**Product**
A self-driving indoor robot that disinfects rooms with a fine mist from its head and with ultraviolet lamps in both sides.

**Who needs it**
- Sports halls, schools and clinics that order from our catalogue and have no technician on site.
- They treat large rooms after hours, without staff breathing the disinfectant.

**What it must do**
- Carry 16 L of water-based disinfectant (dilute hydrogen peroxide or hypochlorous acid).
- Give at least 2 L/h of mist, fine enough to hang in the air, from at least 1.1 m above the floor.
- Mist for 4 hours on one charge.
- Put the ultraviolet lamps out when a person comes near, even if the software has failed.
- Find its own way, and avoid people, steps and table edges.

**Moving about**
- At least 0.7 m/s on the level. With a full tank it climbs 5 degree ramps and crosses 8 mm sills.
- Turns on the spot within a 650 mm circle.
- If power fails, it stops within 0.5 m on a level floor and holds on a 5 degree ramp.
- Staff can push it away with a dead battery.

**Size and mass**
- At most 500 mm wide, 550 mm long and 1,450 mm high.
- At most 50 kg with an empty tank.

**Must mate with**
- Our charging dock, at the robot's rear: two level, flat contacts, 60 x 18 mm, centred 126 and 154 mm above the floor. The dock pushes with up to 100 N and sends an infrared beacon.
- Emergency stop and running lamp for 22.3 mm panel holes (IEC 60947-5-1).

**Service**
- Lamps, air filter and mist generator are reached with hand tools, with the head left in place.

**Business**
- 200 a year.
- Middle price: a finished look counts, and so does the cost of tooling.
- We have a general machine, sheet-metal and assembly shop. Outside suppliers cover casting, forging, moulding, printing, extrusion, plastics fabrication, rubber, coating, springs and electronics.

**Design reasoning**

**What it has to push, hold and store**

At the mass limit the full robot weighs 50 + 16 = 66 kg, or 647 N. A 5 degree ramp takes 56 N, speeding up at 0.5 m/s² takes 33 N and rolling about 13 N: 102 N in all. On a bad floor one tyre may carry half the robot, 324 N. I estimate 200 W for misting, so four hours need 800 Wh.

**Turning in a narrow aisle**

Two driven wheels stand on one axis through the middle of the plan, with four casters on a 184 x 352 mm pattern. The farthest bumper corner is then 267 mm from the turning centre, so the robot sweeps a 534 mm circle. With the driven wheels 170 mm further back, that corner would be 424 mm away and the circle 848 mm, which fails. Cutting the body's corners by 82 mm gives the eight-sided plan.

**Keeping the driven tyres on the floor**

Six rigid wheels would lift the driven pair over any dip. So each driven wheel has its own trailing arm, hinged 88 mm ahead of the axle and 52 mm above the floor, with 10 mm of travel each way. A 24 N/mm spring, compressed 10.5 mm, presses with 253 N at 36 mm from the hinge. That puts 253 x 36 / 88 = 103 N on the tyre. With the weight of wheel and arm I estimate 139 N, or 278 N for the pair.

Because the arms trail, each newton of drive adds 52 / 88 = 0.59 N of tyre load, and braking takes as much off. One cross shaft hinges both arms. Its middle is waisted to 5.5 mm over 140 mm, so it twists as an anti-roll bar. With the arms at opposite stops it sees at most 79,300 x 5.5 x 0.227 / 280 = 354 MPa, which is why it is hardened 42CrMo4. There it takes 131 N off the lower tyre, and the slacker spring 40 N, more than the 139 N on it, so that tyre lifts. The waist must be thinned to 5 mm.

**Hub motors and brakes**

Arm and brake take 43 of the 75 mm between battery and wheel, which leaves no length for an in-line geared motor. I take direct-drive hub motors of 5 N m rated and 12 N m peak torque, inside 165 mm tyres. Rated thrust is 2 x 5 / 0.0825 = 121 N against the 102 N needed. At 93 rpm the robot does 0.8 m/s.

Drum and cover are turned from 6061 and run on two 6003 bearings. The C45 axle is clamped by its flats, 42 mm from the tyre's middle: 324 x 42 / 380 mm³ = 36 MPa. Its 9 mm bore brings out the motor leads.

A spring-applied 4 N m brake on each wheel gives 97 N together. That stops 66 kg from 0.8 m/s in 0.22 m and exceeds the ramp's 56 N. A latching lever behind each tyre frees the brake by hand.

**Making mist and lifting it**

Pressure nozzles give coarser drops that wet the floor. Ultrasonic discs at 1.7 MHz make drops of a few micrometres, but need a steady depth of liquid over them. On the tank's floor that depth would run from nothing to over 200 mm. So a small basin hangs 3 mm above the full mark. A pump feeds it, and an overflow pipe keeps 35 mm over the disc unit. The bought six-disc unit gives 2.4 L/h.

A 45 m³/h blower pushes the mist up a 75 mm pipe to two 25 mm bores that rise at 30 degrees, so drops run back down. The middles of the mouths lie at 1,024 + 185 x sin 30 = 1,116.5 mm, and their lower edges at 1,116.5 - 18 x cos 30 = 1,101 mm. The blower draws air from the rear through a closed, filtered duct, which keeps damp air off the circuit boards.

The tank is rotationally moulded HDPE, as one hollow piece needs only a simple mould. The basin and its pipes are stock polypropylene, sawn, routed and welded. The filter box and the blower's inlet hood are sintered PA12, because their odd shapes would each need a mould.

**Ultraviolet near people**

Each side has three 21 W tubes in a polished stainless trough behind guard bars. Six radar presence sensors have their contacts in series with the lamp relay's coil. A person or a pulled plug therefore opens the relay without software.

**Frame, skin and mast**

A 5 mm steel chassis plate puts mass near the floor. Above it, two 5 mm aluminium decks are joined by four 20 mm slotted posts. Covers are 1.5 mm 5052 sheet, laser-cut and bent, which needs no tooling at 200 a year. The shoulder round the screen is vacuum-formed ABS.

The collar and the two head shells are injection-moulded for their bosses, snaps and finish. Their tools weigh on so small a volume, so only the head cap's has slides, for its snap hooks, and the nozzle holes are milled into the lower shell afterwards. The column is an extrusion of our own, about 22 m a year.

Floor-standing equipment this tall is usually tested with a push of a fifth of its weight, here 129 N. At a height of 1,250 mm, 647 x 156 / 1,250 = 81 N would tip the full robot lengthwise, so I keep the head as low as its outlets allow, which brings the push down to 1,137 mm, the top of its upright side. The mast is sized for the 129 N: they bend its foot with 129 x (1,137 - 899) = 30,700 N mm, which puts at most 30,700 / 130 = 236 N on one of its M5 screws.

The robot itself still misses that test. It tips sideways at 647 x 165 / 1,137 = 94 N at most, as the sprung arms let it lean first, and lengthwise, with the casters swung 20 mm inward, at 647 x 156 / 1,137 = 89 N at most. Before release, omni wheels on fixed axles, which can't swing inward, must replace the casters, with every tipping edge at least 1,137 / 5 = 227 mm from the centre of mass. The plan reaches only 204 mm to each side, so the base must grow as well, and the 500 mm limit leaves 250 - 227 = 23 mm for half a wheel, the cover and the bumper. How they fit in there has to be worked out. The model doesn't have this wider stance yet: it still shows the casters on their narrow track.

**Power, sensing and leads**

A 25.2 V, 35 Ah pack holds 882 Wh. Dock and hand charger feed it through separate diodes, so neither is live from the other. A lidar, sonars, bumper edges, floor sensors and a radar under the screen watch the way. The stop button opens the supply relays and drops the brakes at once through the motor driver's stop input.

Power and signals rise through separate grommets. The base's power and signal leads are tied under the tank deck on the bench. The pump and valve cables climb inside the overflow pipe to a sealed gland.

**Building and opening it**

Wheels are built into their arms, hung under the chassis and joined by the cross shaft. Then come the casters, the wired tank deck, tank, basin and lid, electronics tray, battery, dock bracket, top deck and filler. Covers, shoulder and mast close it.

With two screws out, a side panel tips onto its lanyard and the tubes draw out upward. Behind the rear cover lie the air filter and the mist hose. With the hose off, the discs are reached through an 82 mm opening.

**Check against the brief**

- Size: met, 432 x 474 x 1,160 mm over the bumpers. Turning circle: met, 534 mm. Both are to be checked again with the wider stance.
- Mass: estimated at 45 to 49 kg empty, which may come close to the limit, and the wider stance adds to it. To be weighed; above 50 kg the decks must be lightened.
- Liquid: met, 16 L at the mark. Mist rate: 2.4 L/h by the unit's rating. Outlet height: met as drawn, by 1 mm at the lower edges; the column must grow by the tolerances of wheels and frame. Drop size and spread: to be tested.
- Running time: 882 / 200 = 4.4 h with a new pack, to be tested. Below 800 / 882 = 91% of its capacity it misses the 4 h, so a larger pack or a date for replacing it must be settled. With the lamps lit too it is about 2.5 h.
- Speed: met, 0.8 m/s. Ramp: the torque suffices, but the tyres need a friction of 0.30, so wet floors are to be tested.
- 8 mm sill: the front casters need about 165 N, or 6.8 N m a wheel, and a friction of 0.44. To be tested, and again on the omni wheels.
- Stopping without power: met, 0.22 m on a grippy floor and about 0.3 m where the tyres slide at a friction of 0.3. Ramp holding: met by the brakes, with a friction of 0.23. Pushing by hand: met, with about 13 N on the level once both levers are down.
- Lamp cut-off: met in the circuit; the sensors' coverage is to be tested. Navigation, obstacle avoidance and resistance to the disinfectants: to be tested. Keeping staff from breathing the mist: not shown. The sensors' circuit cuts only the lamps, so a cut-off for the mist and a waiting time before entry must be worked out.
- 22.3 mm holes and access to lamps and filter: met. The discs lie 122 mm below their opening, with 106 mm free above it; if a trial shows that they can't be changed there, the riser must be shortened. Dock contacts: met in size and height, but they lie 10 mm behind the rear bumper's face, so the fit on the dock is to be tested. If the buyer's dock contacts stand out less than that, the block must move out. The dock's 100 N exceed the brakes' 97 N, so stronger brakes are needed, and a tyre friction of 0.46, which is to be tested. Cost: not costed, and the moulds and the extrusion die are the doubtful items.

Weak spots: the casters' narrow track lets a light side push unload two of them. Empty, the front casters would lift at about 1.5 m/s² of speeding up, so the driver is held to 0.5. The filler cap stands only 1.5 mm from the collar, so it is gripped from the rear and side. The head's edge comes within 4 mm of the cap's way up, so canisters must be emptied in from there too.

design.py (build123d, millimetres) builds the pieces and their assembly, and ends with product, the parts list, where each made piece names the folder of its shop programs. Its other words: bodies: what moves as one, the first standing still; joins: how the copies of a body hold; joints: a tree, each at 0 in the pose drawn; stops: copies that meet at the end of a range; rolls: how it runs on the floor; springs: their two ends; cables: drawn only; order: each copy with the way it comes from, and how far; show: about six seconds of the product at work; along: threaded on before the wire is fixed; carries: the load of its use; yearly: how many are made in a year; spec: the ratings, loads, sizes and flows of such a product; drives: what moves each axis; tools: tool points with their payload; harnesses: wires and cables with their ends, holds and runs, cut to length. Part 1 of 5:

FILE: design.py
"""Self-driving disinfection robot: two sprung hub motors with brakes, a 16 L tank, an ultrasonic mist head and two ultraviolet bays."""
from functools import cache
from math import atan2, cos, degrees, radians, sin, sqrt, tan

from build123d import *


SIDES = (-1, 1)
CLEAR = {3: 3.4, 4: 4.5, 5: 5.5, 6: 6.6, 8: 9}  # clearance holes, ISO 273 medium
CLINCH_HOLE = {3: 4.2, 4: 5.4}
SUNK = 2.24  # head of an ISO 10642 screw, in diameters
STANDING = (Align.CENTER, Align.CENTER, Align.MIN)

# Plan of base and cabinet
HALF_W, CHAMFER, CORNER_R = 204, 82, 16
HALF_D = 225  # depth
FRONT_FLAT, SIDE_FLAT = HALF_W - CHAMFER, HALF_D - CHAMFER
SKIN, SHEET, PLATE, BEND_R, SEAM = 1.5, 2, 5, 2, 1
EDGE_BREAK = 0.3  # milled on the open cut edges of the large covers and the chassis plate, which are drawn square

# Base covers
SKIRT_Z, BASE_TOP = 58, 250
SLOT_Z, SLOT_END = (187, 218), -126
BUMPER_Z, BUMPER_OUT, BUMPER_END = (85, 100), 12, -128
BUMPER_LEAD, BUMPER_STUB, REAR_BUMPER = (60, 95), (9, 4), 220  # x, z; diameter, length; width
SONAR_D, SONAR_HOLE, SONAR_PAIR_X, SONAR_PAIR_Z = 16, 14.2, 10, 146
SONAR_BODY, SONAR_BARB, SONAR_GRIP = 13.9, 0.6, (1.45, 1.75)  # grip: the sheet that the barbs take; the seats are masked on both faces for the powder
SIDE_SONAR_Y, SIDE_SONAR_Z = -58, 153
REAR_SONAR_X, FLOOR_WINDOW, FLOOR_WINDOW_AT = 102, (30, 24), (31, 196)  # at: along the rear chamfer, z
COVER_SCREW_Z = (122, 202)

# Cabinet
CABINET_TOP, FRONT_TOP, SIDE_SEAM = 861.5, 725, 122
PANEL_Z, PANEL_WRAP, PANEL_R = (343, 637), 78, 12  # wrap: along the chamfer
PANEL_SCREW = (65, 624)  # along the chamfer, z
CHEEK_SONAR = (56, 720)
BAY_HALF, BAY_Z = 108, (365, 846)
BAY_COVER_H, BAY_VENT, BAY_VENT_AT, BAY_VENT_PITCH, BAY_VENTS = 57, (7, 28), (40, 39), 11, 5  # two groups of slots in the cover at each end of a bay
FLANGE, FLANGE_HALF, FLANGE_SCREW, FLANGE_SCREW_IN = 22, 90, 60, 14  # top flange of the front shell
HOOK_W, HOOK_H, HOOK_DROP = 140, 30, 8
VENT_AT, VENT_PITCH, VENT_SLOT, VENT_ROWS, FILTER_T = (-76, 760), 9, (56, 5), 18, 6  # air intake at the rear
SIGHT, SIGHT_Z, FULL_Z, FULL_MARK = (10, 200), 390, 471, (24, 2)  # the level shows through the tank's wall, and the mark stands at 16 L
LANYARD_DECK, LANYARD_BAY, LANYARD_HOLE, LANYARD_STOP = (150, -40), (168, 25), 3, (8, 8)  # stop: diameter, length

# Shoulder and screen
SHOULDER_TOP, SHOULDER_WALL, SHOULDER_R, SHOULDER_DRAFT, SHOULDER_PLAY = 899, 3, 11, 3, 0.6
SHOULDER_SEAT = 872.5  # where its drafted facets come within that play of the plan
RIM_FRONT, RIM_SIDE, RIM_R = (-224, 715), (-124, 863), 10  # y, z at the ends of the slanted rim
FASCIA_LEAN, FASCIA_MID = 30, (-181, 820)
BEZEL, BEZEL_T, BEZEL_R, GLASS = (240, 158), 7, 10, (194, 131)
SCREEN_SCREWS = (216, 100)
LAMP_AT, STOP_AT, PANEL_HOLE = (113, -100), (-156, 120), 22.3  # IEC 60947-5-1 mounting hole
FILLER_AT, FILLER_D = (102, 170), 50

# Mast
MAST_Y, HEIGHT, WALL, DRAFT = 45, 1160, 3, tan(radians(1.5))
COLLAR_W, COLLAR_R, COLLAR_H, COLLAR_EDGE = 224, 62, 33, 10
COLLAR_SCREW = 94
TRIM_W, TRIM_R, TRIM_T = 204, 52, 3
COLUMN_W, COLUMN_R, COLUMN_TOP = 156, 44, 1015
COLUMN_WALL, COLUMN_PCD, PORT_R = 2.5, 130, 84  # screw ports in the corners
HEAD_R, HEAD_Z = 127, (1060, 1137)
FLARE_MID = (1040, 0.33)  # z, and the share of the way out from column to head
BOWL_FILLET, BOWL_FLOOR_FILLET = 2, 1.2  # inside, at both ends of the flare; the lower one leaves the washers their seat
BEAD, BEAD_Z, CATCH_Y, CATCH_W = 0.7, 1122, 86, 10  # the cap's four snap hooks
NOZZLE_RISE, NOZZLE_Z, NOZZLE_REACH = 30, 1024, 185  # the two axes cross on the mast's axis
NOZZLE_D, NOZZLE_MOUTH, NOZZLE_CONE, NOZZLE_BODY, NOZZLE_BORE = 58, 44, 21, 60, 25
NOZZLE_THREAD, NOZZLE_PITCH, NOZZLE_START, NOZZLE_SEAT, NOZZLE_STEM = 36, 2, 30, 50, 44
NOZZLE_HOLE, NOZZLE_RELIEF, NOZZLE_FLARE = NOZZLE_D + 0.8, (33, 4), (36, 20)  # diameter, length
COLUMN_H, PORT_THREAD = COLUMN_TOP - SHOULDER_TOP - PLATE, 15
BEZEL_EDGE, BEZEL_WINDOW, BEZEL_WINDOW_R, BEZEL_INSERT = 2, (GLASS[0] + 1, GLASS[1] + 1), 3.5, 4
SCREEN_WINDOW = (GLASS[0] + 2, GLASS[1] + 2)

# Chassis
CHASSIS_Z = 85  # the casters' height
CHASSIS_TOP, DECK_Z = CHASSIS_Z + PLATE, BASE_TOP - PLATE
CASTER_GRID, CASTER_D, CASTER_W = (184, 352), 63, 46
CASTER_TRAIL, CASTER_SCREWS, CASTER_PLATE = 20, (58, 34), 3
POST, BASE_POST_Y, POST_THREAD = 20, 102, 14
BASE_POST_X = HALF_W - SKIN - POST / 2

# Hub motor; lengths along the axle count from the robot's middle
TRACK, WHEEL_R, TYRE_W = 330, 82.5, 44
HUB = (TRACK / 2 - TYRE_W / 2, TRACK / 2 + TYRE_W / 2)
DRUM_D, DRUM_BORE, DRUM_MOUTH, HUB_PCD, HUB_THREAD = 128, 112, 148, 120, 9
DRUM_BOSS, DRUM_FLOOR = 48, 180  # the recess round the boss takes the ends of coils and magnets
BEARING, BEARING_AT = (17, 35, 10), (140, 174)  # 6003-2RS
BEARING_SEAT = BEARING[1] - 0.02  # N7, as the outer rings turn
SEAL, COVER_NOSE, COVER_EDGE = (17, 28, 5), (48, 133), 0.5
AXLE_ENDS, AXLE_FLATS, AXLE_BORE, AXLE_SLOT, AXLE_COLLAR = (93, 184), 14, 9, (151, 167), 22.5
AXLE_SEAT, STATOR_FIT, END_FLOAT = BEARING[0] - 0.01, 0.05, 0.2
STATOR_BORE, STATOR_D, STATOR_AT, TEETH, MAGNETS = 21, 100, (156, 176), 27, 30
STATOR_HUB, TOOTH_W = 14, 5  # the stack overhangs its hub, round the outer bearing's boss
KEY, KEY_AT, KEY_FLOOR = (4, 12), 166, 8  # DIN 6885 A; it clocks the stator's lead channel to the axle's slot
ENCODER_RING = (44, 56, 1.8)
BRAKE_D, BRAKE_T, BRAKE_SCREW, BRAKE_THREAD = 80, 17, 26, 6
DISC_D, DISC_AT, NOSE_FLATS, NOSE_FLATS_END = 68, (134.4, 137.6), 44, 139  # the disc floats on two flats of the hub cover's nose
CAM_RING, CAM_AT, CAM_LUG, CAM_NECK = (66, 74), (125, 131), (52, 11), 10  # the brake's hand release; lug: reach, width
LEVER_D, LEVER_X, LEVER_ROOT, LEVER_REACH, LEVER_BEND, LEVER_THREAD = 6, 130, 43, 96, 12, 18  # its handle lies behind the tyre, under the skirt
LEVER_DIP, LEVER_THROW = 24, 12  # degrees below level with the brake working, and further down to free it

# Suspension: 253 N of spring puts 139 N on each tyre. The arms trail, so each newton of forward drive adds 0.59 N to the tyres and each newton of braking takes as much off:
# they grip when they pull, and don't lever the tail up in a stop. Each arm follows the floor by itself
ARM_X, ARM_W, ARM_SWING, ARM_EYE, JAW_HALF, TAIL_Z, BELLY_Z = 110, 26, 6.5, 12, 31, (51, 61), 32
PIVOT_Y, PIVOT_Z, SHAFT_D, BUSH = -88, 52, 12, (14, 10, 20, 1)  # bush: outside, length, flange, its thickness
WAIST_D, WAIST_HALF, WAIST_TAPER = 5.5, 70, 10
CLEVIS_W, CLEVIS_L, CLEVIS_GAP, CLEVIS_SCREWS, CLEVIS_THREAD, CLEVIS_FLOOR = 50, 34, 28.4, (39, 22), 11, 17
CLEVIS_Y, CLEVIS_H = PIVOT_Y - ARM_EYE + CLEVIS_L / 2, CHASSIS_Z - PIVOT_Z + ARM_EYE
CLEVIS_BORE = (CLEVIS_Y - PIVOT_Y, CHASSIS_Z - PIVOT_Z)
SHAFT_HALF, SHAFT_PLAY, CROSS_PIN = ARM_X + CLEVIS_W / 2 + 1, 0.04, 5
CLAMP_SCREW, CLAMP_THREAD, CLAMP_NIP, CLAMP_T = 17, 14, 0.5, 8
CLAMP_Z, BRAKE_FACE = WHEEL_R + AXLE_FLATS / 2, ARM_X + ARM_W / 2
SPRING_Y, SPRING_D, SPRING_WIRE, SPRING_COILS, SPRING_FREE, SPRING_FITTED = -52, 22, 3, 5, 46.5, 36
CAP_FLANGE, CAP_SPIGOT, CAP_STUB = (26, 3.5), (15, 8), (8, 4)
SPRING_TOP = CHASSIS_Z - CAP_FLANGE[1]
SPRING_SEAT = SPRING_TOP - SPRING_FITTED
SADDLE_Z = SPRING_SEAT + 1.5
ROD_Y, ROD_SLOT, ROD_WASHER, BUFFER, DROOP_BUFFER_Z = 66, (10, 24), 1.6, (20, 6), 108.5

# Units in the base
BATTERY, BATTERY_Y, BATTERY_PAD = (136, 240, 104), 28, 2
BATTERY_TOP = CHASSIS_TOP + SKIN + BATTERY[2]
STRAP_Y, STRAP_W, TRAY_EAR_Y, TRAY_SCREW_X = 42, 25, -54, 83
TRAY_LIP = 10  # low, so that the pack lifts over it and slides out under the driver
DRIVER, DRIVER_Y, DRIVER_SCREWS, DRIVER_FOOT = (134, 97, 31), 115, (144, 70), 4
SHELF_Z, SHELF_TOP, SHELF_SCREW_Z = 173, 221, (190, 214)
LIDAR_Y, LIDAR_SCREWS = -180, (54, 54)
SENSOR_WALL, CLIFF_Y, CLIFF_SCREW_X = -210, -190, 20
# A floor sensor at each corner sees the floor 450 ahead of the casters and 65 outside the tyres.
FLOOR_GRID, FLOOR_SPLAY, FLOOR_DIP, FLOOR_SENSOR, FLOOR_SCREW = (260, 304), 15, 25, (32, 16, 12), 12
FLOOR_BRACKET, FLOOR_DROP, FLOOR_FIXING = (36, 24, 30), 20, [(15, -11), (15, 11)]  # bracket: width, foot, leg
SPEAKER_Y, SPEAKER_SCREW_X = -136, 31
DOCK, DOCK_Z, DOCK_SCREW_X, DOCK_FOOT = (90, 56, 14), 140, 37, (30, 195)
CONTACT, CONTACT_PITCH, CONTACT_SCREW_X, CONTACT_SINK = (60, 18, 4), 28, 16, 2
CONTACT_NUT_ROOM = (9, 3.5)  # diameter, depth: for the nuts that clamp each contact to its screws, metal on metal
DOCK_WALL, DOCK_SHEET, SWITCH_Z = HALF_D - DOCK[2], 3, 200
DOCK_ROW = {"switch": (-30, 19), "beacon": (0, 12), "charger": (30, 16)}  # x, thread
DIODES, DIODES_Z, DIODES_SCREW_X = (44, 16, 14), 176, 15

# Frame
FRAME_GRID, FRAME_H = (376, 248), 616
TOP_DECK_Z = BASE_TOP + FRAME_H
SPACER_H = SHOULDER_TOP - SHOULDER_WALL - TOP_DECK_Z - PLATE
SPACER_D, SPACER_SPIGOT, SPACER_THREAD = 20, 10, 13
PANEL_BLOCK, BLOCK_SCREW_Z, BLOCK_FIXING, PANEL_SCREW_HOLE = (20, 40, 15), 10.5, [(-13.5, -12), (-13.5, 12)], 5
SIDE_BLOCK_Y, REAR_BLOCK_X, LOW_BLOCK_ALONG = 88, 50, 32
FRAME_X, FRAME_Y = FRAME_GRID[0] / 2 + POST / 2, FRAME_GRID[1] / 2 + POST / 2
TRAY_FACE, TRAY_SCREW_Z, ROOF_HALF = -FRAME_Y - SHEET, (290, 680), 112
BOARD, BOARD_T, BOARD_R, BOARD_SCREWS, BOARD_LIFT = (130, 90), 1.6, 3, (120, 80), 8
BOARD_AT = {"Power board": (-85, 400), "Control board": (85, 400), "Mist board": (-85, 570)}
COMPUTER, COMPUTER_AT, COMPUTER_SCREWS = (110, 84, 38), (85, 592), (122, 60)
CONVERTER, CONVERTER_AT, CONVERTER_SCREWS = (110, 70, 32), (-105, 485), (122, 46)
AERIAL_AT = (60, -58)
RADAR, RADAR_AT, RADAR_SCREW, RADAR_SOCKET_Z = (24, 10, 20), ((166, -110), (150, 165)), 17, 11  # on the top deck's corners, looking through the shoulder's plastic
BAY_SENSOR_X, BAY_SENSOR_FACE, BAY_SENSOR_DIP = 186, (9, 7, 17), 35  # over each lamp bay, looking out and down past the side panel's edge; face: reach of its foot, from z, to z
RANGER, RANGER_SCREW, RANGER_LEAD = (48, 18, 16), 32, (16, 12)  # it looks ahead through the shoulder's plastic, under the screen; lead: x, z

# Lamp bays
BAY_BACK, REFLECTOR_T, REFLECTOR_LAP = 158, 1, 10
BAY_FRONT = HALF_W - SKIN - REFLECTOR_T
GUARD_D, GUARD_X, GUARD_Z = 6, 198.5, (426, 605, 784)
TUBE_X, TUBE_YS, TUBE_L, TUBE_Z, TUBE_HOLE = 178, (-50, 0, 50), 436, 387, 20.5
BALLAST, BALLAST_AT, BALLAST_SCREW, BALLAST_SOCKETS = (30, 106, 26), (175, 35), 59, (-35, 0, 35)

# Liquid system
DRIP, DRIP_Y, DRIP_WALL = (290, 340, 14), 45, 1.9
TANK, TANK_Y, TANK_R, TANK_EDGE, TANK_WALL = (280, 300, 330), 60, 40, 10, 5
TANK_RIBS, FLOOR_RIB_Y, RIB_DEPTH = (115, 215), 0, 4
TANK_Z = BASE_TOP + DRIP_WALL
TANK_TOP = TANK_Z + TANK[2]
DRIP_PIPE_AT, DRIP_PIPE, DRIP_PIPE_Z, DRIP_COLLAR = (20, -103), (16, 1.8), (40, TANK_Z + 2), (26, 5)  # the tray's outlet to the floor; 2 mm stay behind to wet the leak sensor
TANK_STEP, TANK_STEP_Z = 24, (46, 76)  # the rear wall steps in at its foot, so that the drain's mouth lies inside the cover and over the drip tray
DRAIN_Y = TANK_Y + TANK[1] / 2 - TANK_STEP
DRAIN_AT, G_HALF, G_QUARTER = (78, 278), (20.955, 1.814), (13.157, 1.337)  # x, z; ISO 228 threads
DRAIN_HOLE, PROBE_HOLE, DRAIN_BODY, DRAIN_GROMMET = 21.5, 16.5, (22, 24), 40
SPILL_AT, SPILL_Z, SPILL, SPILL_ENDS, SPILL_HOLE = (-162, 116), 505, (20, 1.9), (68, 489), 24  # what is poured in over 18 L runs out under the robot
HOLD_X, HOLD_W, HOLD_YS, HOLD_Z, HOLD_SCREW_X = 149, 20, (-40, 141), 305, 161
BASIN_AT, BASIN_D, BASIN_WALL, BASIN_FLOOR, LID_D, LID_PCD = (0, 35), 180, 4.4, 484, 224, 204
BASIN_PLAY, PIPE_PLAY, RISER_PLAY = 2, 0.4, 1  # over the plus tolerances of DIN 8077 pipe: 1.7, 0.3 and 0.7
CEMENT_PLAY = 0.2
PP_PLATE, BASIN_FLANGE, GASKET, GASKET_SET, LID_SLEEVE = 10, 6, 3, 2, 6
TANK_INSERT, INSERT_POCKET, WASHER_T, WASHER_SET = (7, 10), (5.2, 11), 2, 1.6  # diameter, length
FLANGE_Z = TANK_TOP + GASKET_SET
LID_Z = FLANGE_Z + BASIN_FLANGE + GASKET_SET
LID_TOP = LID_Z + PP_PLATE
ATOMIZER, ATOMIZER_SCREW, PILOT = (96, 28), 56, (2.3, 7.5)
WEIR_AT, WEIR, WEIR_TOP = (67, 35), (25, 2.3), BASIN_FLOOR + ATOMIZER[1] + 35
FEED_AT, FEED, FEED_Z = (51, 78), (12, 2), (306, 560)
VALVE_AT, FLOAT_AT, PROBE_AT, LEAK_AT = (36, -22), (-62, 8), (-100, 165), (-40, -102)
GLANDS, TWIN_PITCH = [WEIR_AT, (-67, 48)], 4.4
BLOWER_AT, BLOWER_MOUTH, BLOWER_SCREWS = (0, -30), (46, 26), (48, 44)
BLOWER_T, BLOWER_EYE, EYE_D, BLOWER_EAR = 33, (24, 62), 58, 54  # eye: x, z of the impeller over the mouth
BLOWER_FACE, BLOWER_BACK = (BLOWER_AT[1] + s * BLOWER_T / 2 for s in SIDES)
EYE_AT = (BLOWER_AT[0] + BLOWER_EYE[0], LID_TOP + BLOWER_EYE[1])
# A closed duct leads from the rear slots to the blower's eye, so neither intake air nor the basin's vapour enters the cabinet.
INTAKE, INTAKE_AT, INTAKE_SOCKET, INTAKE_GROOVE, INTAKE_PLAY = (63, 1.8), (VENT_AT[0], 802), (73, 20), 68, 1  # socket: outside, depth
DUCT_WALL, HOOD_W, HOOD_DEPTH, HOOD_LUG = 2, 76, 36, 3
FILTER_BOX, FILTER_RIM, FILTER_LEDGE, FILTER_R = (78, 176, 32), 6, 4, 8
FILTER_MOUTH = HALF_D - SKIN - GASKET_SET
FILTER_BACK, FILTER_PAD = FILTER_MOUTH - FILTER_BOX[2], (FILTER_BOX[0] - 2 * FILTER_RIM, FILTER_BOX[1] - 2 * FILTER_RIM)
FILTER_HOLES = [(-102, 200), (-80, 200)]
BAFFLE, BAFFLE_Y = (136, 32, 3), -13
RISER_D, RISER_WALL, RISER_Z, RISER_TOP = 75, 1.9, 740, 999
RISER_FLOAT = 5  # end room in the manifold
LEAD_IN, LEAD_IN_ANGLE, LEAD_IN_R = 2.5, 15, 2  # on pipe ends that enter an O-ring, ISO 3601-2: 0.67 deep for 0.5 of squeeze
SOCKET_D, SOCKET_H, SOCKET_SPIGOT, SOCKET_DEPTH, SOCKET_BORE, HAND_HOLE = 90, 32, 87, 26, 68, 82
SEAL_GROOVE = (80, 4, 8)  # diameter, width, depth from the socket's mouth
HOSE_L, HOSE_WALL, HOSE_TAPER, HOSE_Z, CLIP_IN = 160, 4, (36, 62), LID_TOP + 5, 12
MANIFOLD_D, MANIFOLD_Z, MANIFOLD_ROOM, PORT_SEAL = 110, (RISER_TOP + RISER_FLOAT - SOCKET_DEPTH, 1078), 1026, (41, 1.6)
PORT_TAP, PORT_DRILL = 24, NOZZLE_SEAT  # the two ports meet on the manifold's axis
FILLER_WALL, FILLER_Z, FILLER_HOLE, FILLER_PITCH, FILLER_THREAD = 3, (556, 921), 54, 2, 16
FILLER_FLANGE, FILLER_FLANGE_R, FILLER_SCREW = (62, 92, 6), 24, 37
FILLER_CAP, CAP_DEPTH, CAP_RELIEF = (56, 18), 13.6, (51, 4)

# Cable ways. A grommet is (u, v); a tie is (u, v, the way its bundle runs).
GROMMET_HOLE, GROMMET_BORE, DECK_HOLE, DECK_BORE = 22, 18, 28, 24
DECK_GROMMETS = {"power": (-85, -156), "lidar": (0, -156), "signal": (70, -156)}
SHELF_GROMMET, ROOF_GROMMET, RANGER_GROMMET = (70, -134), (60, -165), (28, -165)
TRAY_GROMMETS = {"tank": (-90, 680), "pump": (-50, 680), "top": (0, 680)}
TRAY_TIES = {"power": (-85, 285, "v"), "signal": (70, 295, "v"), "lidar low": (8, 310, "v"), "lidar high": (8, 450, "v"), "audio low": (135, 330, "u"), "audio": (165, 440, "v"),
             "top low": (0, 545, "v"), "top high": (0, 620, "v"), "link": (-12, 505, "u"), "computer": (40, 475, "u"),
             "back high": (-85, 610, "v"), "back low": (-85, 335, "v"), "back middle": (20, 300, "u"), "ballast -1": (-140, 290, "u"), "ballast 1": (140, 290, "u"),
             "cheek -1": (-125, 660, "u"), "cheek 1": (125, 660, "u")}
DECK_TIES = {"motor -1": (-55, 5, "v"), "motor 1": (55, 5, "v"), "trunk": (-85, -105, "v"), "drives": (-22, -8, "v"), "rear front": (100, 30, "v"), "rear": (95, 105, "v"), "can": (22, -5, "v"),
             "side -1": (-135, -45, "u"), "side 1": (135, -45, "u"), "cross": (0, -45, "u"), "signal": (70, -95, "v"), "tail 1": (55, 180, "u"), "tail -1": (-55, 180, "u"),
             "brake -1": (-78, 5, "v"), "brake 1": (78, 5, "v")}
TOP_TIES = {"front": (-40, -60, "u"), "side": (-135, 20, "v"), "lamp": (0, -45, "u"), "far": (135, 20, "v"), "corner": (100, -55, "u")}
SHELF_TIE, BLOWER_TIE, TIE_MOUNT = (70, -172, "v"), (12, 690), 5


# ---------------------------------------------------------------- shared sketches and features

def level(z):
    return Plane.XY.offset(z)


def facing_front(y):
    """Sketch axes x and z; the normal points to the front."""
    return Plane.XZ.offset(-y)


def facing_side(x):
    """Sketch axes y and z; the normal is +x."""
    return Plane.YZ.offset(x)


def cheek(side):
    """The outer face of a front chamfer, from its front corner: sketch axes side * along and z."""
    return Plane((side * FRONT_FLAT, -HALF_D, 0), x_dir=(1, side, 0), z_dir=(side, -1, 0))


def grid(dx, dy, at=(0, 0)):
    return [(at[0] + i * dx / 2, at[1] + j * dy / 2) for i in SIDES for j in SIDES]


def ring(r, count, start=0, at=(0, 0)):
    return [(at[0] + r * cos(radians(start + 360 * k / count)), at[1] + r * sin(radians(start + 360 * k / count))) for k in range(count)]


def on(plane, points):
    return [plane.location * Pos(*p) for p in points]


def in_plan(places, points):
    """The x, y of some points of each place."""
    return [tuple((place * Pos(*p)).position)[:2] for place in places for p in points]


def below(z, points):
    """Places that look down."""
    return [Pos(*p, z) * Rot(180, 0, 0) for p in points]


def block(xs, ys, zs, mode=Mode.ADD):
    with Locations((sum(xs) / 2, sum(ys) / 2, sum(zs) / 2)):
        Box(*(abs(b - a) for a, b in (xs, ys, zs)), mode=mode)


def bosses(plane, points, d, height, mode=Mode.ADD):
    with BuildSketch(plane) as s:
        with Locations(*points):
            Circle(d / 2)
    extrude(s.sketch, height, dir=plane.z_dir, mode=mode)


def holes(plane, points, d, depth):
    bosses(plane, points, d, depth, Mode.SUBTRACT)


def pads(plane, points, size, r, height, mode=Mode.ADD):
    with BuildSketch(plane) as s:
        with Locations(*points):
            SlotOverall(max(size), min(size), rotation=90 * (size[1] > size[0])) if 2 * r >= min(size) else RectangleRounded(*size, r)
    extrude(s.sketch, height, dir=plane.z_dir, mode=mode)


def windows(plane, points, size, r, depth):
    pads(plane, points, size, r, depth, Mode.SUBTRACT)


def tie_bridges(plane, ties, t):
    """Two slots for each cable tie; a tie is (u, v, "u" or "v": the way the bundle runs)."""
    wide = max(abs(t), 3)
    for u, v, way in ties:
        slots = [(u + s * wide * 1.25, v) if way == "v" else (u, v + s * wide * 1.25) for s in SIDES]
        windows(plane, slots, (wide, wide + 4) if way == "v" else (wide + 4, wide), wide, t)


def outline(plane, corners):
    """A polygon; a corner (u, v, r) is rounded."""
    with BuildSketch(plane) as s:
        Polygon(*[c[:2] for c in corners], align=None)
        for u, v, r in (c for c in corners if len(c) == 3):
            fillet(s.vertices().sort_by_distance((u, v, 0))[0], r)
    return s.sketch


def prism(plane, corners, height, mode=Mode.ADD):
    extrude(outline(plane, corners), height, dir=plane.z_dir, mode=mode)


def turned(corners, mode=Mode.ADD):
    """A half section (radius, z) revolved about z."""
    revolve(outline(Plane.XZ, corners), Axis.Z, mode=mode)


def tube(bore, outside, z0, z1, mode=Mode.ADD):
    turned([(bore / 2, z0), (outside / 2, z0), (outside / 2, z1), (bore / 2, z1)], mode)


def folded(plane, path, t, width, r=BEND_R):
    """Bent sheet: path is one of its faces, and the metal lies to the left of it."""
    points = [Vector(p) for p in path]
    ways = [(b - a).normalized() for a, b in zip(points, points[1:])]
    near, far = [], []
    for p, a, b in zip(points, ways[:1] + ways, ways + ways[-1:]):
        q, turn = p + Vector(-a.Y - b.Y, a.X + b.X) * t / (1 + a.dot(b)), a.cross(b).Z
        radii = ((), ()) if abs(turn) < 1e-6 else ((r + t,), (r,)) if turn > 0 else ((r,), (r + t,))
        near.append((p.X, p.Y, *radii[0]))
        far.append((q.X, q.Y, *radii[1]))
    prism(plane, near + far[::-1], width)


def octagon(inset=0):
    """The robot's plan, moved inward."""
    w, d, slip, r = HALF_W - inset, HALF_D - inset, inset * tan(radians(22.5)), CORNER_R - inset
    half = [(FRONT_FLAT - slip, -d), (w, slip - SIDE_FLAT), (w, SIDE_FLAT - slip), (FRONT_FLAT - slip, d)]
    return [(s * x, s * y, r) for s in (1, -1) for x, y in half]


def wall(ys, zs, inset=0, t=SKIN):
    """The stretch of the eight-sided skin between two y and two z."""
    prism(level(zs[0]), octagon(inset), zs[1] - zs[0])
    prism(level(zs[0]), octagon(inset + t), zs[1] - zs[0], Mode.SUBTRACT)
    block((-2 * HALF_W, 2 * HALF_W), ys, (zs[0] - 1, zs[1] + 1), Mode.INTERSECT)


def top_flange(out, reach, z):
    """An inward flange with reliefs and two screw holes, on the wall that faces out and stands reach from the middle."""
    out = Vector(out)
    along = out.cross(Vector(0, 0, 1))
    face = Plane(out * reach + Vector(0, 0, z), x_dir=-along, z_dir=out)
    windows(face, [(0, 0)], (2 * FLANGE_HALF + 2, 8), 0.5, -SKIN)
    windows(face, [(s * (FLANGE_HALF + 1), 0) for s in SIDES], (2, 12), 1, -SKIN)
    folded(Plane(-along * FLANGE_HALF, x_dir=out, z_dir=along), [(reach, z - 8), (reach, z), (reach - FLANGE, z)], SKIN, 2 * FLANGE_HALF)
    holes(Plane((0, 0, z), x_dir=out), [(reach - FLANGE_SCREW_IN, s * FLANGE_SCREW) for s in SIDES], CLEAR[4], -SKIN)


# ---------------------------------------------------------------- hole patterns, shared by the pieces they join

FASCIA = Plane((0, *FASCIA_MID), x_dir=(1, 0, 0), z_dir=(0, -cos(radians(FASCIA_LEAN)), sin(radians(FASCIA_LEAN))))
MAST_AT = (0, MAST_Y)
CASTERS = grid(*CASTER_GRID)
CASTER_HOLES = [p for c in CASTERS for p in grid(*CASTER_SCREWS, c)]
BASE_POSTS, FRAME_POSTS = grid(2 * BASE_POST_X, 2 * BASE_POST_Y), grid(*FRAME_GRID)
CLEVIS_HOLES = [p for s in SIDES for p in grid(*CLEVIS_SCREWS, (s * ARM_X, CLEVIS_Y))]
SPRINGS, RODS = ([(s * ARM_X, y) for s in SIDES] for y in (SPRING_Y, ROD_Y))
BRAKE_HOLES = ring(BRAKE_SCREW, 2, 90)
CLAMP_HOLES = [(0, s * CLAMP_SCREW) for s in SIDES]
HUB_HOLES = ring(HUB_PCD / 2, 6)
TRAY_EAR_HOLES, STRAP_HOLES = ([(s * TRAY_SCREW_X, y) for s in SIDES] for y in (TRAY_EAR_Y, STRAP_Y))
CLIFF_HOLES = [(s * CLIFF_SCREW_X, CLIFF_Y) for s in SIDES]
FLOOR_BRACKETS = [Pos(x, y, DECK_Z) * Rot(0, 0, j * (90 - i * FLOOR_SPLAY)) for (x, y), (i, j) in zip(grid(*FLOOR_GRID), grid(2, 2))]
FLOOR_LEG = Vector(-sin(radians(FLOOR_DIP)), 0, -cos(radians(FLOOR_DIP)))
FLOOR_SEAT = Plane(Vector(0, 0, -SHEET) + FLOOR_LEG * FLOOR_DROP, x_dir=(0, 1, 0), z_dir=(-FLOOR_LEG.Z, 0, FLOOR_LEG.X))  # the sensor's back, seen from its bracket
FLOOR_SENSORS, FLOOR_HOLES = [b * FLOOR_SEAT.location for b in FLOOR_BRACKETS], in_plan(FLOOR_BRACKETS, FLOOR_FIXING)
RADARS = [Pos(s * x, y, TOP_DECK_Z + PLATE) * Rot(0, 0, s * turn) for s in SIDES for (x, y), turn in zip(RADAR_AT, (45, 135))]
BAY_SENSORS = [Pos(s * BAY_SENSOR_X, 0, TOP_DECK_Z + PLATE) * Rot(0, 0, s * 90) for s in SIDES]
RADAR_HOLES = in_plan(RADARS + BAY_SENSORS, ring(RADAR_SCREW, 2))
LANYARD_HOLES = [(s * LANYARD_DECK[0], s * LANYARD_DECK[1]) for s in SIDES]
SPEAKER_HOLES = [(s * SPEAKER_SCREW_X, SPEAKER_Y) for s in SIDES]
SONAR_PAIR_HOLES = [(s * 2 * SONAR_PAIR_X, SONAR_PAIR_Z) for s in SIDES]
CHASSIS_OPENINGS = [([(0, CLIFF_Y)], 14), ([(0, SPEAKER_Y), *ring(14, 6, 0, (0, SPEAKER_Y))], 8)]  # for the cliff sensor and the speaker
DOCK_FOOT_HOLES = [(s * DOCK_FOOT[0], DOCK_FOOT[1]) for s in SIDES]
DOCK_HOLES = [(s * DOCK_SCREW_X, DOCK_Z) for s in SIDES]
DIODES_HOLES = [(s * DIODES_SCREW_X, DIODES_Z) for s in SIDES]
CONTACT_HOLES = grid(2 * CONTACT_SCREW_X, CONTACT_PITCH, (0, DOCK_Z))
SHELF_HOLES = [(s * BASE_POST_X, z) for s in SIDES for z in SHELF_SCREW_Z]
LIDAR_HOLES = grid(*LIDAR_SCREWS, (0, LIDAR_Y))
DRIVER_HOLES = grid(*DRIVER_SCREWS, (0, DRIVER_Y))
BALLAST_HOLES = grid(2 * BALLAST_AT[0], 2 * BALLAST_SCREW, (0, BALLAST_AT[1]))
HOLD_FOOT_HOLES = [(s * HOLD_SCREW_X, y) for s in SIDES for y in HOLD_YS]
HOLD_SEATS = [Pos(s * TANK[0] / 2, y, HOLD_Z) * Rot(0, 90 * s, 0) for s in SIDES for y in HOLD_YS]
LID_HOLES = ring(LID_PCD / 2, 8, 22.5, BASIN_AT)
TANK_INSERTS = on(level(TANK_TOP), LID_HOLES) + HOLD_SEATS
ATOMIZER_HOLES = ring(ATOMIZER_SCREW, 2, 90, MAST_AT)
BLOWER_HOLES = grid(*BLOWER_SCREWS, BLOWER_AT)
HOOD_HOLES, FILLER_HOLES = ring(BLOWER_EAR, 2, 0, EYE_AT), ring(FILLER_SCREW, 2, 90, FILLER_AT)
INTAKE_SOCKETS = [Plane((INTAKE_AT[0], y, INTAKE_AT[1]), x_dir=(1, 0, 0), z_dir=(0, way, 0)) for y, way in ((BLOWER_FACE, 1), (FILTER_BACK, -1))]
TRAY_HOLES = [(s * FRAME_GRID[0] / 2, z) for s in SIDES for z in TRAY_SCREW_Z]
BOARD_HOLES = [p for c in BOARD_AT.values() for p in grid(*BOARD_SCREWS, c)]
COMPUTER_HOLES, CONVERTER_HOLES = grid(*COMPUTER_SCREWS, COMPUTER_AT), grid(*CONVERTER_SCREWS, CONVERTER_AT)
TUBES = [(s * TUBE_X, y) for s in SIDES for y in TUBE_YS]
ROOF_HOLES, RANGER_HOLES = ([(s * x, FLANGE_SCREW_IN - HALF_D) for s in SIDES] for x in (FLANGE_SCREW, RANGER_SCREW))
RANGER_SEAT = Pos(0, FLANGE_SCREW_IN - HALF_D, FRONT_TOP)
SIDE_BLOCKS, REAR_BLOCKS = ([Rot(0, 0, turn) * Pos(reach - SKIN, s * along, TOP_DECK_Z) * Rot(180, 0, 0) for turn in turns for s in SIDES]
                            for turns, reach, along in (((180, 0), HALF_W, SIDE_BLOCK_Y), ((90,), HALF_D, REAR_BLOCK_X)))
LOW_BLOCKS = [Pos(s * HALF_W, SIDE_FLAT, BASE_TOP) * Rot(0, 0, 90 - 45 * s) * Pos(-SKIN, s * LOW_BLOCK_ALONG) for s in SIDES]
TOP_BLOCK_HOLES, LOW_BLOCK_HOLES = in_plan(SIDE_BLOCKS + REAR_BLOCKS, BLOCK_FIXING), in_plan(LOW_BLOCKS, BLOCK_FIXING)
BLOCK_SCREW = Pos(SKIN, 0, BLOCK_SCREW_Z) * Rot(0, 90, 0)  # the panel's screw, seen from its block
PROPS = [(s * x, y) for s in SIDES for x, y in ((168, -72), (168, 85), (45, 190))]
MAST_HOLES, COLLAR_HOLES, PORT_HOLES = ring(COLUMN_PCD / 2, 4, 0, MAST_AT), ring(COLLAR_SCREW, 4, 0, MAST_AT), ring(PORT_R, 4, 45, MAST_AT)
SHOULDER_HOLES = [([MAST_AT], RISER_D + 5), ([FILLER_AT], FILLER_HOLE), ([LAMP_AT, STOP_AT], PANEL_HOLE), (MAST_HOLES, SPACER_SPIGOT + 1), (COLLAR_HOLES, CLEAR[4])]

# Tapped holes of the three plates, by thread
CHASSIS_TAPS = {4: CLIFF_HOLES + SPEAKER_HOLES, 5: TRAY_EAR_HOLES + CASTER_HOLES}
TANK_DECK_TAPS = {4: DRIVER_HOLES + BALLAST_HOLES + FLOOR_HOLES, 5: HOLD_FOOT_HOLES}
TOP_DECK_TAPS = {3: RADAR_HOLES, 4: PROPS + FILLER_HOLES}


# ---------------------------------------------------------------- covers

def make_front_base_cover():
    with BuildPart() as p:
        wall((-2 * HALF_D, -SEAM / 2), (SKIRT_Z, BASE_TOP))
        windows(facing_side(-HALF_W), [(SLOT_END - 60, sum(SLOT_Z) / 2)], (120, SLOT_Z[1] - SLOT_Z[0]), 4, 2 * HALF_W)
        holes(facing_front(-HALF_D), [(s * SONAR_PAIR_X, SONAR_PAIR_Z) for s in SIDES], SONAR_D + 1, -SKIN)
        holes(facing_front(-HALF_D), [BUMPER_LEAD], BUMPER_STUB[0] + 0.5, -SKIN)
        holes(facing_side(-HALF_W), [(SIDE_SONAR_Y, SIDE_SONAR_Z)], SONAR_HOLE, 2 * HALF_W)
        holes(facing_side(-HALF_W), [(-BASE_POST_Y, z) for z in COVER_SCREW_Z], CLEAR[4], 2 * HALF_W)
    return p.part


def make_rear_base_cover():
    with BuildPart() as p:
        wall((SEAM / 2, 2 * HALF_D), (SKIRT_Z, BASE_TOP))
        windows(facing_front(HALF_D), [(0, DOCK_Z)], (DOCK[0] + 3, DOCK[1] + 3), 7, SKIN)
        for x, d in DOCK_ROW.values():
            holes(facing_front(HALF_D), [(x, SWITCH_Z)], d + 7, SKIN)
        holes(facing_front(HALF_D), [(s * REAR_SONAR_X, SIDE_SONAR_Z) for s in SIDES], SONAR_HOLE, SKIN)
        holes(facing_front(HALF_D), [BUMPER_LEAD], BUMPER_STUB[0] + 0.5, SKIN)
        for s in SIDES:
            windows(Plane(Rot(0, 0, 180) * cheek(s).location), [(s * FLOOR_WINDOW_AT[0], FLOOR_WINDOW_AT[1])], FLOOR_WINDOW, 4, -SKIN)
        holes(facing_side(-HALF_W), [(BASE_POST_Y, z) for z in COVER_SCREW_Z], CLEAR[4], 2 * HALF_W)
    return p.part


def panel_room(gap):
    """What the access panel takes out of the front, with a gap all round; its edges are square to each facet."""
    z0, z1, wrap, r = PANEL_Z[0] - gap, PANEL_Z[1] + gap, PANEL_WRAP + gap, PANEL_R + gap
    with BuildPart() as p:
        block((-FRONT_FLAT - 12, FRONT_FLAT + 12), (-HALF_D - 5, -HALF_D + 20), (z0, z1))
        for s in SIDES:
            prism(cheek(s).offset(5), [(s * 8, z0), (s * wrap, z0, r), (s * wrap, z1, r), (s * 8, z1)], -12)
    return p.part


def make_front_shell():
    lap = FRONT_TOP - RIM_FRONT[1]
    slope = (RIM_SIDE[1] - RIM_FRONT[1]) / (RIM_SIDE[0] - RIM_FRONT[0]) / sqrt(2)
    end = CHAMFER * sqrt(2) - 10
    with BuildPart() as p:
        wall((-2 * HALF_D, -SIDE_SEAM - SEAM / 2), (BASE_TOP, RIM_SIDE[1]))
        block((10 - FRONT_FLAT, FRONT_FLAT - 10), (-HALF_D - 5, -HALF_D + 20), (FRONT_TOP, HEIGHT), Mode.SUBTRACT)
        block((-FRONT_FLAT - 6, FRONT_FLAT + 6), (-HALF_D - 5, -HALF_D + 20), (FRONT_TOP + lap, HEIGHT), Mode.SUBTRACT)
        for s in SIDES:
            # the top edge climbs the chamfer, a lap above the shoulder's rim
            prism(cheek(s).offset(5), [(s * 2, FRONT_TOP + lap), (s * 12, FRONT_TOP + lap), (s * end, FRONT_TOP + slope * end), (s * end, HEIGHT), (s * 2, HEIGHT)], -12, Mode.SUBTRACT)
            holes(cheek(s), [(s * CHEEK_SONAR[0], CHEEK_SONAR[1])], SONAR_HOLE, -SKIN)
        add(panel_room(SEAM), mode=Mode.SUBTRACT)
        top_flange((0, -1, 0), HALF_D, FRONT_TOP)
        holes(level(FRONT_TOP), RANGER_HOLES, CLEAR[4], -SKIN)
    return p.part


def make_access_panel():
    with BuildPart() as p:
        wall((-2 * HALF_D, 0), (BASE_TOP, FRONT_TOP))
        add(panel_room(0), mode=Mode.INTERSECT)
        for s in SIDES:
            holes(cheek(s), [(s * PANEL_SCREW[0], PANEL_SCREW[1])], CLEAR[4], -SKIN)
    return p.part


def make_panel_ledge():
    """Spot-welded behind each side of the opening."""
    drop = PANEL_SCREW[1] - sum(PANEL_Z) / 2
    with BuildPart() as p:
        pads(level(-SKIN / 2), [(10, -drop)], (40, PANEL_Z[1] - PANEL_Z[0] + 24), 3, SKIN)
        holes(level(-SKIN / 2), [(0, 0)], CLINCH_HOLE[4], SKIN)
    return p.part


def make_hook_strip():
    """Spot-welded inside a panel's lower edge, it drops behind the sheet below."""
    with BuildPart() as p:
        half = [(HOOK_W / 2 - 3, -HOOK_DROP), (HOOK_W / 2, 3 - HOOK_DROP), (HOOK_W / 2, HOOK_H - HOOK_DROP)]
        prism(level(0), [(x, y, 2) for x, y in half] + [(-x, y, 2) for x, y in half[::-1]], SKIN)
    return p.part


def make_side_panel():
    """It carries the lamp bay: with two screws out it tips 8 degrees outward onto its lanyard, and the tubes draw out at the top."""
    with BuildPart() as p:
        block((HALF_W - SKIN, HALF_W), (SEAM / 2 - SIDE_SEAM, SIDE_SEAM - SEAM / 2), (BASE_TOP, CABINET_TOP))
        windows(facing_side(HALF_W), [(0, sum(BAY_Z) / 2)], (2 * BAY_HALF, BAY_Z[1] - BAY_Z[0]), 4, -SKIN)
        for b in SIDE_BLOCKS[2:]:
            holes(Plane(b * BLOCK_SCREW), [(0, 0)], PANEL_SCREW_HOLE, -SKIN)
    return p.part


def make_rear_cover():
    with BuildPart() as p:
        wall((SIDE_SEAM + SEAM / 2, 2 * HALF_D), (BASE_TOP, CABINET_TOP))
        slots = [(VENT_AT[0], VENT_AT[1] + VENT_PITCH * (k - (VENT_ROWS - 1) / 2)) for k in range(VENT_ROWS)]
        windows(facing_front(HALF_D), slots, VENT_SLOT, VENT_SLOT[1] / 2, SKIN)
        holes(facing_front(HALF_D), [DRAIN_AT], DRAIN_GROMMET, SKIN)
        windows(facing_front(HALF_D), [(0, SIGHT_Z)], SIGHT, SIGHT[0] / 2, SKIN)
        windows(facing_front(HALF_D), [(0, FULL_Z)], FULL_MARK, FULL_MARK[1] / 2, SKIN)
        for b in REAR_BLOCKS + LOW_BLOCKS:
            holes(Plane(b * BLOCK_SCREW), [(0, 0)], PANEL_SCREW_HOLE, -SKIN)
    return p.part


@cache
def shoulder_body(inset=0):
    """The shoulder as a solid, longer than its rim: flat, drafted facets with one radius on every edge."""
    sink = SHOULDER_R - SHOULDER_WALL - SHOULDER_PLAY
    half = [(FRONT_FLAT, -HALF_D, FRONT_TOP + 10), (HALF_W, -SIDE_FLAT, SHOULDER_SEAT), (HALF_W, SIDE_FLAT, SHOULDER_SEAT), (FRONT_FLAT, HALF_D, SHOULDER_SEAT)]
    seat = [Vector(c) for c in half] + [Vector(-x, y, z) for x, y, z in half[::-1]]
    with BuildPart() as p:
        block((-2 * HALF_W, 2 * HALF_W), (-2 * HALF_D, 2 * HALF_D), (RIM_FRONT[1] - 30, SHOULDER_TOP - SHOULDER_R))
        for a, b in zip(seat, seat[1:] + seat[:1]):
            out = (b - a).cross(Vector(0, 0, 1)).normalized()
            facet = Plane(a, z_dir=(b - a).cross(Vector(0, 0, 1) - out * tan(radians(SHOULDER_DRAFT))))
            split(bisect_by=facet.offset(-sink), keep=Keep.BOTTOM)
        split(bisect_by=FASCIA.offset(-SHOULDER_R), keep=Keep.BOTTOM)
        offset(amount=SHOULDER_R - inset, kind=Kind.ARC)
    return p.part


def make_shoulder():
    with BuildPart() as p:
        add(shoulder_body())
        add(shoulder_body(SHOULDER_WALL), mode=Mode.SUBTRACT)
        prism(facing_side(-2 * HALF_W), [(-2 * HALF_D, 0), (-2 * HALF_D, RIM_FRONT[1]), RIM_FRONT, (*RIM_SIDE, RIM_R), (2 * HALF_D, RIM_SIDE[1]), (2 * HALF_D, 0)], 4 * HALF_W, Mode.SUBTRACT)
        for points, d in SHOULDER_HOLES:
            holes(level(SHOULDER_TOP + 1), points, d, -SHOULDER_WALL - 2)
        windows(FASCIA.offset(1), [(0, 0)], SCREEN_WINDOW, 4, -SHOULDER_WALL - 2)
        holes(FASCIA.offset(1), grid(*SCREEN_SCREWS), CLEAR[3], -SHOULDER_WALL - 2)
    return p.part


def make_bezel():
    with BuildPart() as p:
        pads(level(0), [(0, 0)], BEZEL, BEZEL_R, BEZEL_T)
        fillet(p.edges().group_by(Axis.Z)[-1], BEZEL_EDGE)
        windows(level(0), [(0, 0)], BEZEL_WINDOW, BEZEL_WINDOW_R, BEZEL_T)
        holes(level(0), grid(*SCREEN_SCREWS), 4, BEZEL_INSERT + 0.3)
    return p.part


def drafted(width, r, z, height, draft=DRAFT):
    """A rounded square that narrows upward."""
    with BuildPart() as p:
        for h in (0, height):
            with BuildSketch(level(z + h)):
                RectangleRounded(width - 2 * h * draft, width - 2 * h * draft, r - h * draft)
        loft(ruled=True)
    return p.part


def collar_body(inset):
    with BuildPart() as p:
        add(drafted(COLLAR_W - 2 * inset, COLLAR_R - inset, 0, COLLAR_H - inset))
        fillet(p.edges().group_by(Axis.Z)[-1], COLLAR_EDGE - inset)
    return p.part


def collar_room():
    """The collar's hollow, less four cored bosses, and the column's opening."""
    high = COLLAR_H - WALL
    with BuildPart() as p:
        add(collar_body(WALL))
        with Locations(*ring(COLLAR_SCREW, 4)):
            Cone(4.5, 4.8, high, align=STANDING, mode=Mode.SUBTRACT)
            Cylinder(2.5, 8, align=STANDING)
            Cone(2.4, 2.1, high, align=STANDING)
        pads(level(high), [(0, 0)], (COLUMN_W + 1, COLUMN_W + 1), COLUMN_R + 0.5, WALL)
    return p.part


def make_collar():
    with BuildPart() as p:
        add(collar_body(0))
        add(collar_room(), mode=Mode.SUBTRACT)
    return p.part


def make_column_trim():
    """The white flange at the column's foot."""
    with BuildPart() as p:
        pads(level(0), [(0, 0)], (TRIM_W, TRIM_W), TRIM_R, TRIM_T)
        windows(level(0), [(0, 0)], (COLUMN_W + 1, COLUMN_W + 1), COLUMN_R + 0.5, TRIM_T)
    return p.part

def column_section():
    with BuildSketch() as s:
        RectangleRounded(COLUMN_W, COLUMN_W, COLUMN_R)
        offset(amount=-COLUMN_WALL, mode=Mode.SUBTRACT)
        with PolarLocations(PORT_R, 4, 45):
            Circle(5)
            with Locations((3, 0)):
                Rectangle(6, 10)
            Circle(4.2 / 2, mode=Mode.SUBTRACT)
    return s.sketch


def make_column():
    with BuildPart() as p:
        extrude(column_section(), COLUMN_H)
        for z, way in ((0, 1), (COLUMN_H, -1)):
            holes(level(z), ring(PORT_R, 4, 45), 5, way * PORT_THREAD)
    return p.part


def make_column_foot():
    with BuildPart() as p:
        pads(level(0), [(0, 0)], (COLUMN_W, COLUMN_W), COLUMN_R, PLATE)
        holes(level(0), [(0, 0)], RISER_D + 5, PLATE)
        holes(level(0), ring(COLUMN_PCD / 2, 4), CLEAR[5], PLATE)
        with Locations(*below(0, ring(PORT_R, 4, 45))):
            CounterSinkHole(CLEAR[5] / 2, SUNK * 5 / 2, PLATE, 90)
    return p.part


def nozzle_plane(side, reach=0):
    """Square to a nozzle's axis, in the mast's frame."""
    return Plane((0, 0, NOZZLE_Z), x_dir=(0, 1, 0), z_dir=(side * cos(radians(NOZZLE_RISE)), 0, sin(radians(NOZZLE_RISE)))).offset(reach)


def head_radius(z, inset=0):
    return HEAD_R - inset + (z - HEAD_Z[0]) * DRAFT


def flare_section(z, share, inset):
    """That share of the way from the column's rounded square to the head's circle: four sides and four corners."""
    half, r = COLUMN_W / 2 - inset, COLUMN_R - inset
    corner = half - r + r / sqrt(2)
    square = [Vector(p) for p in ((half, r - half), (half, 0), (half, half - r), (corner, corner), (half - r, half))]
    quarter = [p * (1 - share) + p.normalized() * head_radius(z, inset) * share for p in square]
    with BuildSketch(level(z)) as s:
        with BuildLine():
            for angle in range(0, 360, 90):
                points = [p.rotate(Axis.Z, angle) for p in quarter]
                ThreePointArc(*points[:3]) if share else Line(points[0], points[2])
                ThreePointArc(*points[2:])
        make_face()
    return s.sketch


def bowl_body(inset):
    """The blend from the column out to the round head, and the head itself, as a solid."""
    z = HEAD_Z[0] + 0.6 * inset
    with BuildPart() as p:
        loft([flare_section(COLUMN_TOP + inset, 0, 0.75 * inset), flare_section(FLARE_MID[0] + 0.7 * inset, FLARE_MID[1], 0.75 * inset), flare_section(z, 1, inset)])
        turned([(0, z), (head_radius(z, inset), z), (head_radius(HEAD_Z[1], inset), HEAD_Z[1]), (0, HEAD_Z[1])])
    return p.part


def bowl_outside():
    pilot = COLUMN_W / 2 - COLUMN_WALL - 0.4
    with BuildPart() as p:
        add(bowl_body(0))
        turned([(0, COLUMN_TOP), (pilot, COLUMN_TOP), (pilot - 0.5, COLUMN_TOP - 2), (0, COLUMN_TOP - 2)])
    return p.part


def bowl_room():
    """The bowl's hollow with its floor holes and the groove for the cap's bead."""
    inside, opening = head_radius(BEAD_Z, WALL), COLUMN_W / 2 - COLUMN_WALL - 2.6
    with BuildPart() as p:
        add(bowl_body(WALL))
        fillet(p.edges().filter_by_position(Axis.Z, HEAD_Z[0], HEAD_Z[0] + WALL), BOWL_FILLET)
        fillet(p.edges().group_by(Axis.Z)[0], BOWL_FLOOR_FILLET)
        turned([(0, COLUMN_TOP + WALL), (opening, COLUMN_TOP + WALL), (opening - 0.2, COLUMN_TOP - 2), (0, COLUMN_TOP - 2)])
        bosses(level(COLUMN_TOP), ring(PORT_R, 4, 45), CLEAR[5], WALL)
        turned([(inside - BEAD, BEAD_Z - 4), (inside + BEAD, BEAD_Z - 0.7), (inside + BEAD, BEAD_Z), (inside - BEAD, BEAD_Z + 0.8)])
        prism(facing_front(HEAD_R + 5), [(12, HEAD_Z[1]), (13, HEAD_Z[1] - 2), (25, HEAD_Z[1] - 2), (26, HEAD_Z[1])], 15)  # notch for prising
    return p.part


def make_head_bowl():
    with BuildPart() as p:
        add(bowl_outside())
        for s in SIDES:
            holes(nozzle_plane(s, NOZZLE_REACH - NOZZLE_BODY - 2), [(0, 0)], NOZZLE_HOLE, NOZZLE_BODY)
        add(bowl_room(), mode=Mode.SUBTRACT)
    return p.part


def cap_body(inset):
    """The dome above the bowl's rim."""
    rim = HEAD_Z[1]
    edge, rise = head_radius(rim), HEIGHT - rim - 4
    crown = (edge ** 2 + rise ** 2) / (2 * rise)
    r = edge - 1.8 * inset
    z = HEIGHT - crown + sqrt((crown - inset) ** 2 - (r - 0.08) ** 2)
    with BuildPart() as p:
        with BuildSketch(Plane.XZ) as s:
            with BuildLine():
                RadiusArc((0, HEIGHT - inset), (r - 0.08, z), crown - inset)
                Polyline((r - 0.08, z), (r, rim), (0, rim), (0, HEIGHT - inset))
            make_face()
            fillet(s.vertices().sort_by_distance((r, z, 0))[0], 4.5 - inset)
        revolve(axis=Axis.Z)
    return p.part


def make_head_cap():
    """A short lip centres it, and four hooks snap into the bowl's groove; their 60 degree ramps let go when it is prised up at the notch."""
    rim, hook, tip = HEAD_Z[1], head_radius(BEAD_Z, WALL) - 0.2, BEAD_Z - 3
    inner, lip = head_radius(rim) - 1.8 * WALL, head_radius(rim, WALL) - 0.2
    with BuildPart() as p:
        turned([(inner, rim), (lip, rim), (lip - 0.1, rim - 2), (hook, BEAD_Z + 0.4), (hook + BEAD, BEAD_Z), (hook + BEAD, BEAD_Z - 0.6), (hook - 0.3, tip), (inner + 0.2, tip)])
        near, far = CATCH_Y - CATCH_W / 2, CATCH_Y + CATCH_W / 2
        for y0, y1 in ((-2 * HEAD_R, -far), (-near, near), (far, 2 * HEAD_R)):
            prism(facing_side(-2 * HEAD_R), [(y0, tip), (y1, tip), (y1 - 1, rim - 2), (y0 + 1, rim - 2)], 4 * HEAD_R, Mode.SUBTRACT)
        add(cap_body(0) - cap_body(WALL))
    return p.part


def nozzle_outline():
    """Along the axis from where the two axes cross. The relief behind the M36 x 2 thread takes the O-ring."""
    r, thread, back = NOZZLE_D / 2, NOZZLE_THREAD / 2, NOZZLE_REACH - NOZZLE_BODY
    return [(thread - 1.5, NOZZLE_START), (thread, NOZZLE_START + 1.5), (thread, NOZZLE_SEAT), (NOZZLE_STEM / 2, NOZZLE_SEAT), (NOZZLE_STEM / 2, back),
            (r - 1, back), (r, back + 1), (r, NOZZLE_REACH - NOZZLE_CONE), (NOZZLE_MOUTH / 2, NOZZLE_REACH)]


def make_nozzle():
    with BuildPart() as p:
        turned([(NOZZLE_BORE / 2, NOZZLE_START), *nozzle_outline(), (NOZZLE_FLARE[0] / 2, NOZZLE_REACH), (NOZZLE_BORE / 2, NOZZLE_REACH - NOZZLE_FLARE[1])])
        tube(NOZZLE_RELIEF[0], NOZZLE_THREAD + 1, NOZZLE_SEAT - NOZZLE_RELIEF[1], NOZZLE_SEAT, Mode.SUBTRACT)
    return p.part


# ---------------------------------------------------------------- chassis and drive

def make_chassis_plate():
    lead, arm, brake, tyre, rim = BATTERY[0] / 2 + 2, ARM_X - ARM_W / 2 - 6, BRAKE_FACE - 3, HUB[0] - 6, HUB[1] + 5
    with BuildPart() as p:
        prism(level(0), octagon(SKIN + 0.5), PLATE)
        for s in SIDES:  # room for wheel, brake, arm and motor lead; the strip outside it backs the covers
            bay = [(rim, -91), (tyre, -91), (tyre, -49), (brake, -49), (brake, -40), (arm, -40), (arm, -14), (lead, -14), (lead, 14), (arm, 14), (arm, 48), (tyre, 48), (tyre, 91), (rim, 91)]
            prism(level(0), [(s * x, y, 4) for x, y in bay], PLATE, Mode.SUBTRACT)
        for d, points in CHASSIS_TAPS.items():
            holes(level(0), points, d, PLATE)
        holes(level(0), BASE_POSTS, CLEAR[6], PLATE)
        holes(level(0), CLEVIS_HOLES, CLEAR[5], PLATE)
        holes(level(0), STRAP_HOLES + DOCK_FOOT_HOLES, PANEL_SCREW_HOLE, PLATE)
        holes(level(0), SPRINGS, CAP_STUB[0] + 0.5, PLATE)
        windows(level(0), RODS, ROD_SLOT, ROD_SLOT[0], PLATE)
        holes(level(0), [SPILL_AT], SPILL_HOLE, PLATE)
        holes(level(0), [DRIP_PIPE_AT], DRIP_PIPE[0] + 2, PLATE)
        for points, d in CHASSIS_OPENINGS:
            holes(level(0), points, d, PLATE)
    return p.part


def make_base_post():
    """The cross holes go through, so that one post serves all four corners."""
    height = DECK_Z - CHASSIS_TOP
    with BuildPart() as p:
        Box(POST, POST, height, align=STANDING)
        for z, way in ((0, 1), (height, -1)):
            holes(level(z), [(0, 0)], 6, way * POST_THREAD)
            holes(level(z), [(0, 0)], 5, way * (POST_THREAD + 3))
        holes(facing_side(-POST / 2), [(0, z - CHASSIS_TOP) for z in COVER_SCREW_Z], 4, POST)
        holes(facing_front(POST / 2), [(0, z - CHASSIS_TOP) for z in SHELF_SCREW_Z], 4, POST)
    return p.part


def make_clevis():
    """It hangs by its sole under the chassis."""
    with BuildPart() as p:
        Box(CLEVIS_W, CLEVIS_L, CLEVIS_H, align=STANDING)
        block((-CLEVIS_GAP / 2, CLEVIS_GAP / 2), (-CLEVIS_L, CLEVIS_L), (CLEVIS_FLOOR, CLEVIS_H), Mode.SUBTRACT)
        holes(facing_side(-CLEVIS_W / 2), [CLEVIS_BORE], BUSH[0], CLEVIS_W)
        chamfer([e for e in p.edges().filter_by(GeomType.CIRCLE) if abs(e.arc_center.X) > CLEVIS_W / 2 - 1], 0.5)
        holes(level(0), grid(*CLEVIS_SCREWS), 5, CLEVIS_THREAD)
        holes(level(0), grid(*CLEVIS_SCREWS), 4.2, CLEVIS_THREAD + 3)
    return p.part


def arm_outline():
    """Side view (y, z): the pivot's eye, saddle for the spring, jaw for the axle's flats, and tail for the stop rod."""
    top, floor, jaw, tip = CLAMP_Z - CLAMP_NIP, CLAMP_Z - AXLE_FLATS, BEARING[0] / 2 + 0.1, ROD_Y + BUFFER[0] / 2 + 1
    front, neck, saddle, over, under = PIVOT_Y - ARM_EYE, PIVOT_Y + ARM_EYE - 4, SPRING_Y - SPRING_D / 2 - 5, PIVOT_Z + ARM_EYE, PIVOT_Z - ARM_EYE
    return [(front, under, ARM_EYE - 4), (front, over, ARM_EYE - 4), (neck, over, 6), (saddle, SADDLE_Z, 8), (-JAW_HALF, SADDLE_Z, 8), (-JAW_HALF, top, 3),
            (-jaw, top, 0.8), (-jaw, floor, 3.5), (jaw, floor, 3.5), (jaw, top, 0.8), (JAW_HALF, top, 3), (JAW_HALF, TAIL_Z[1], 8), (tip, TAIL_Z[1], 1), (tip, TAIL_Z[0], 3),
            (JAW_HALF / 2, TAIL_Z[0], 20), (-JAW_HALF, BELLY_Z, 20), (saddle, BELLY_Z, 12), (neck, under, 12)]
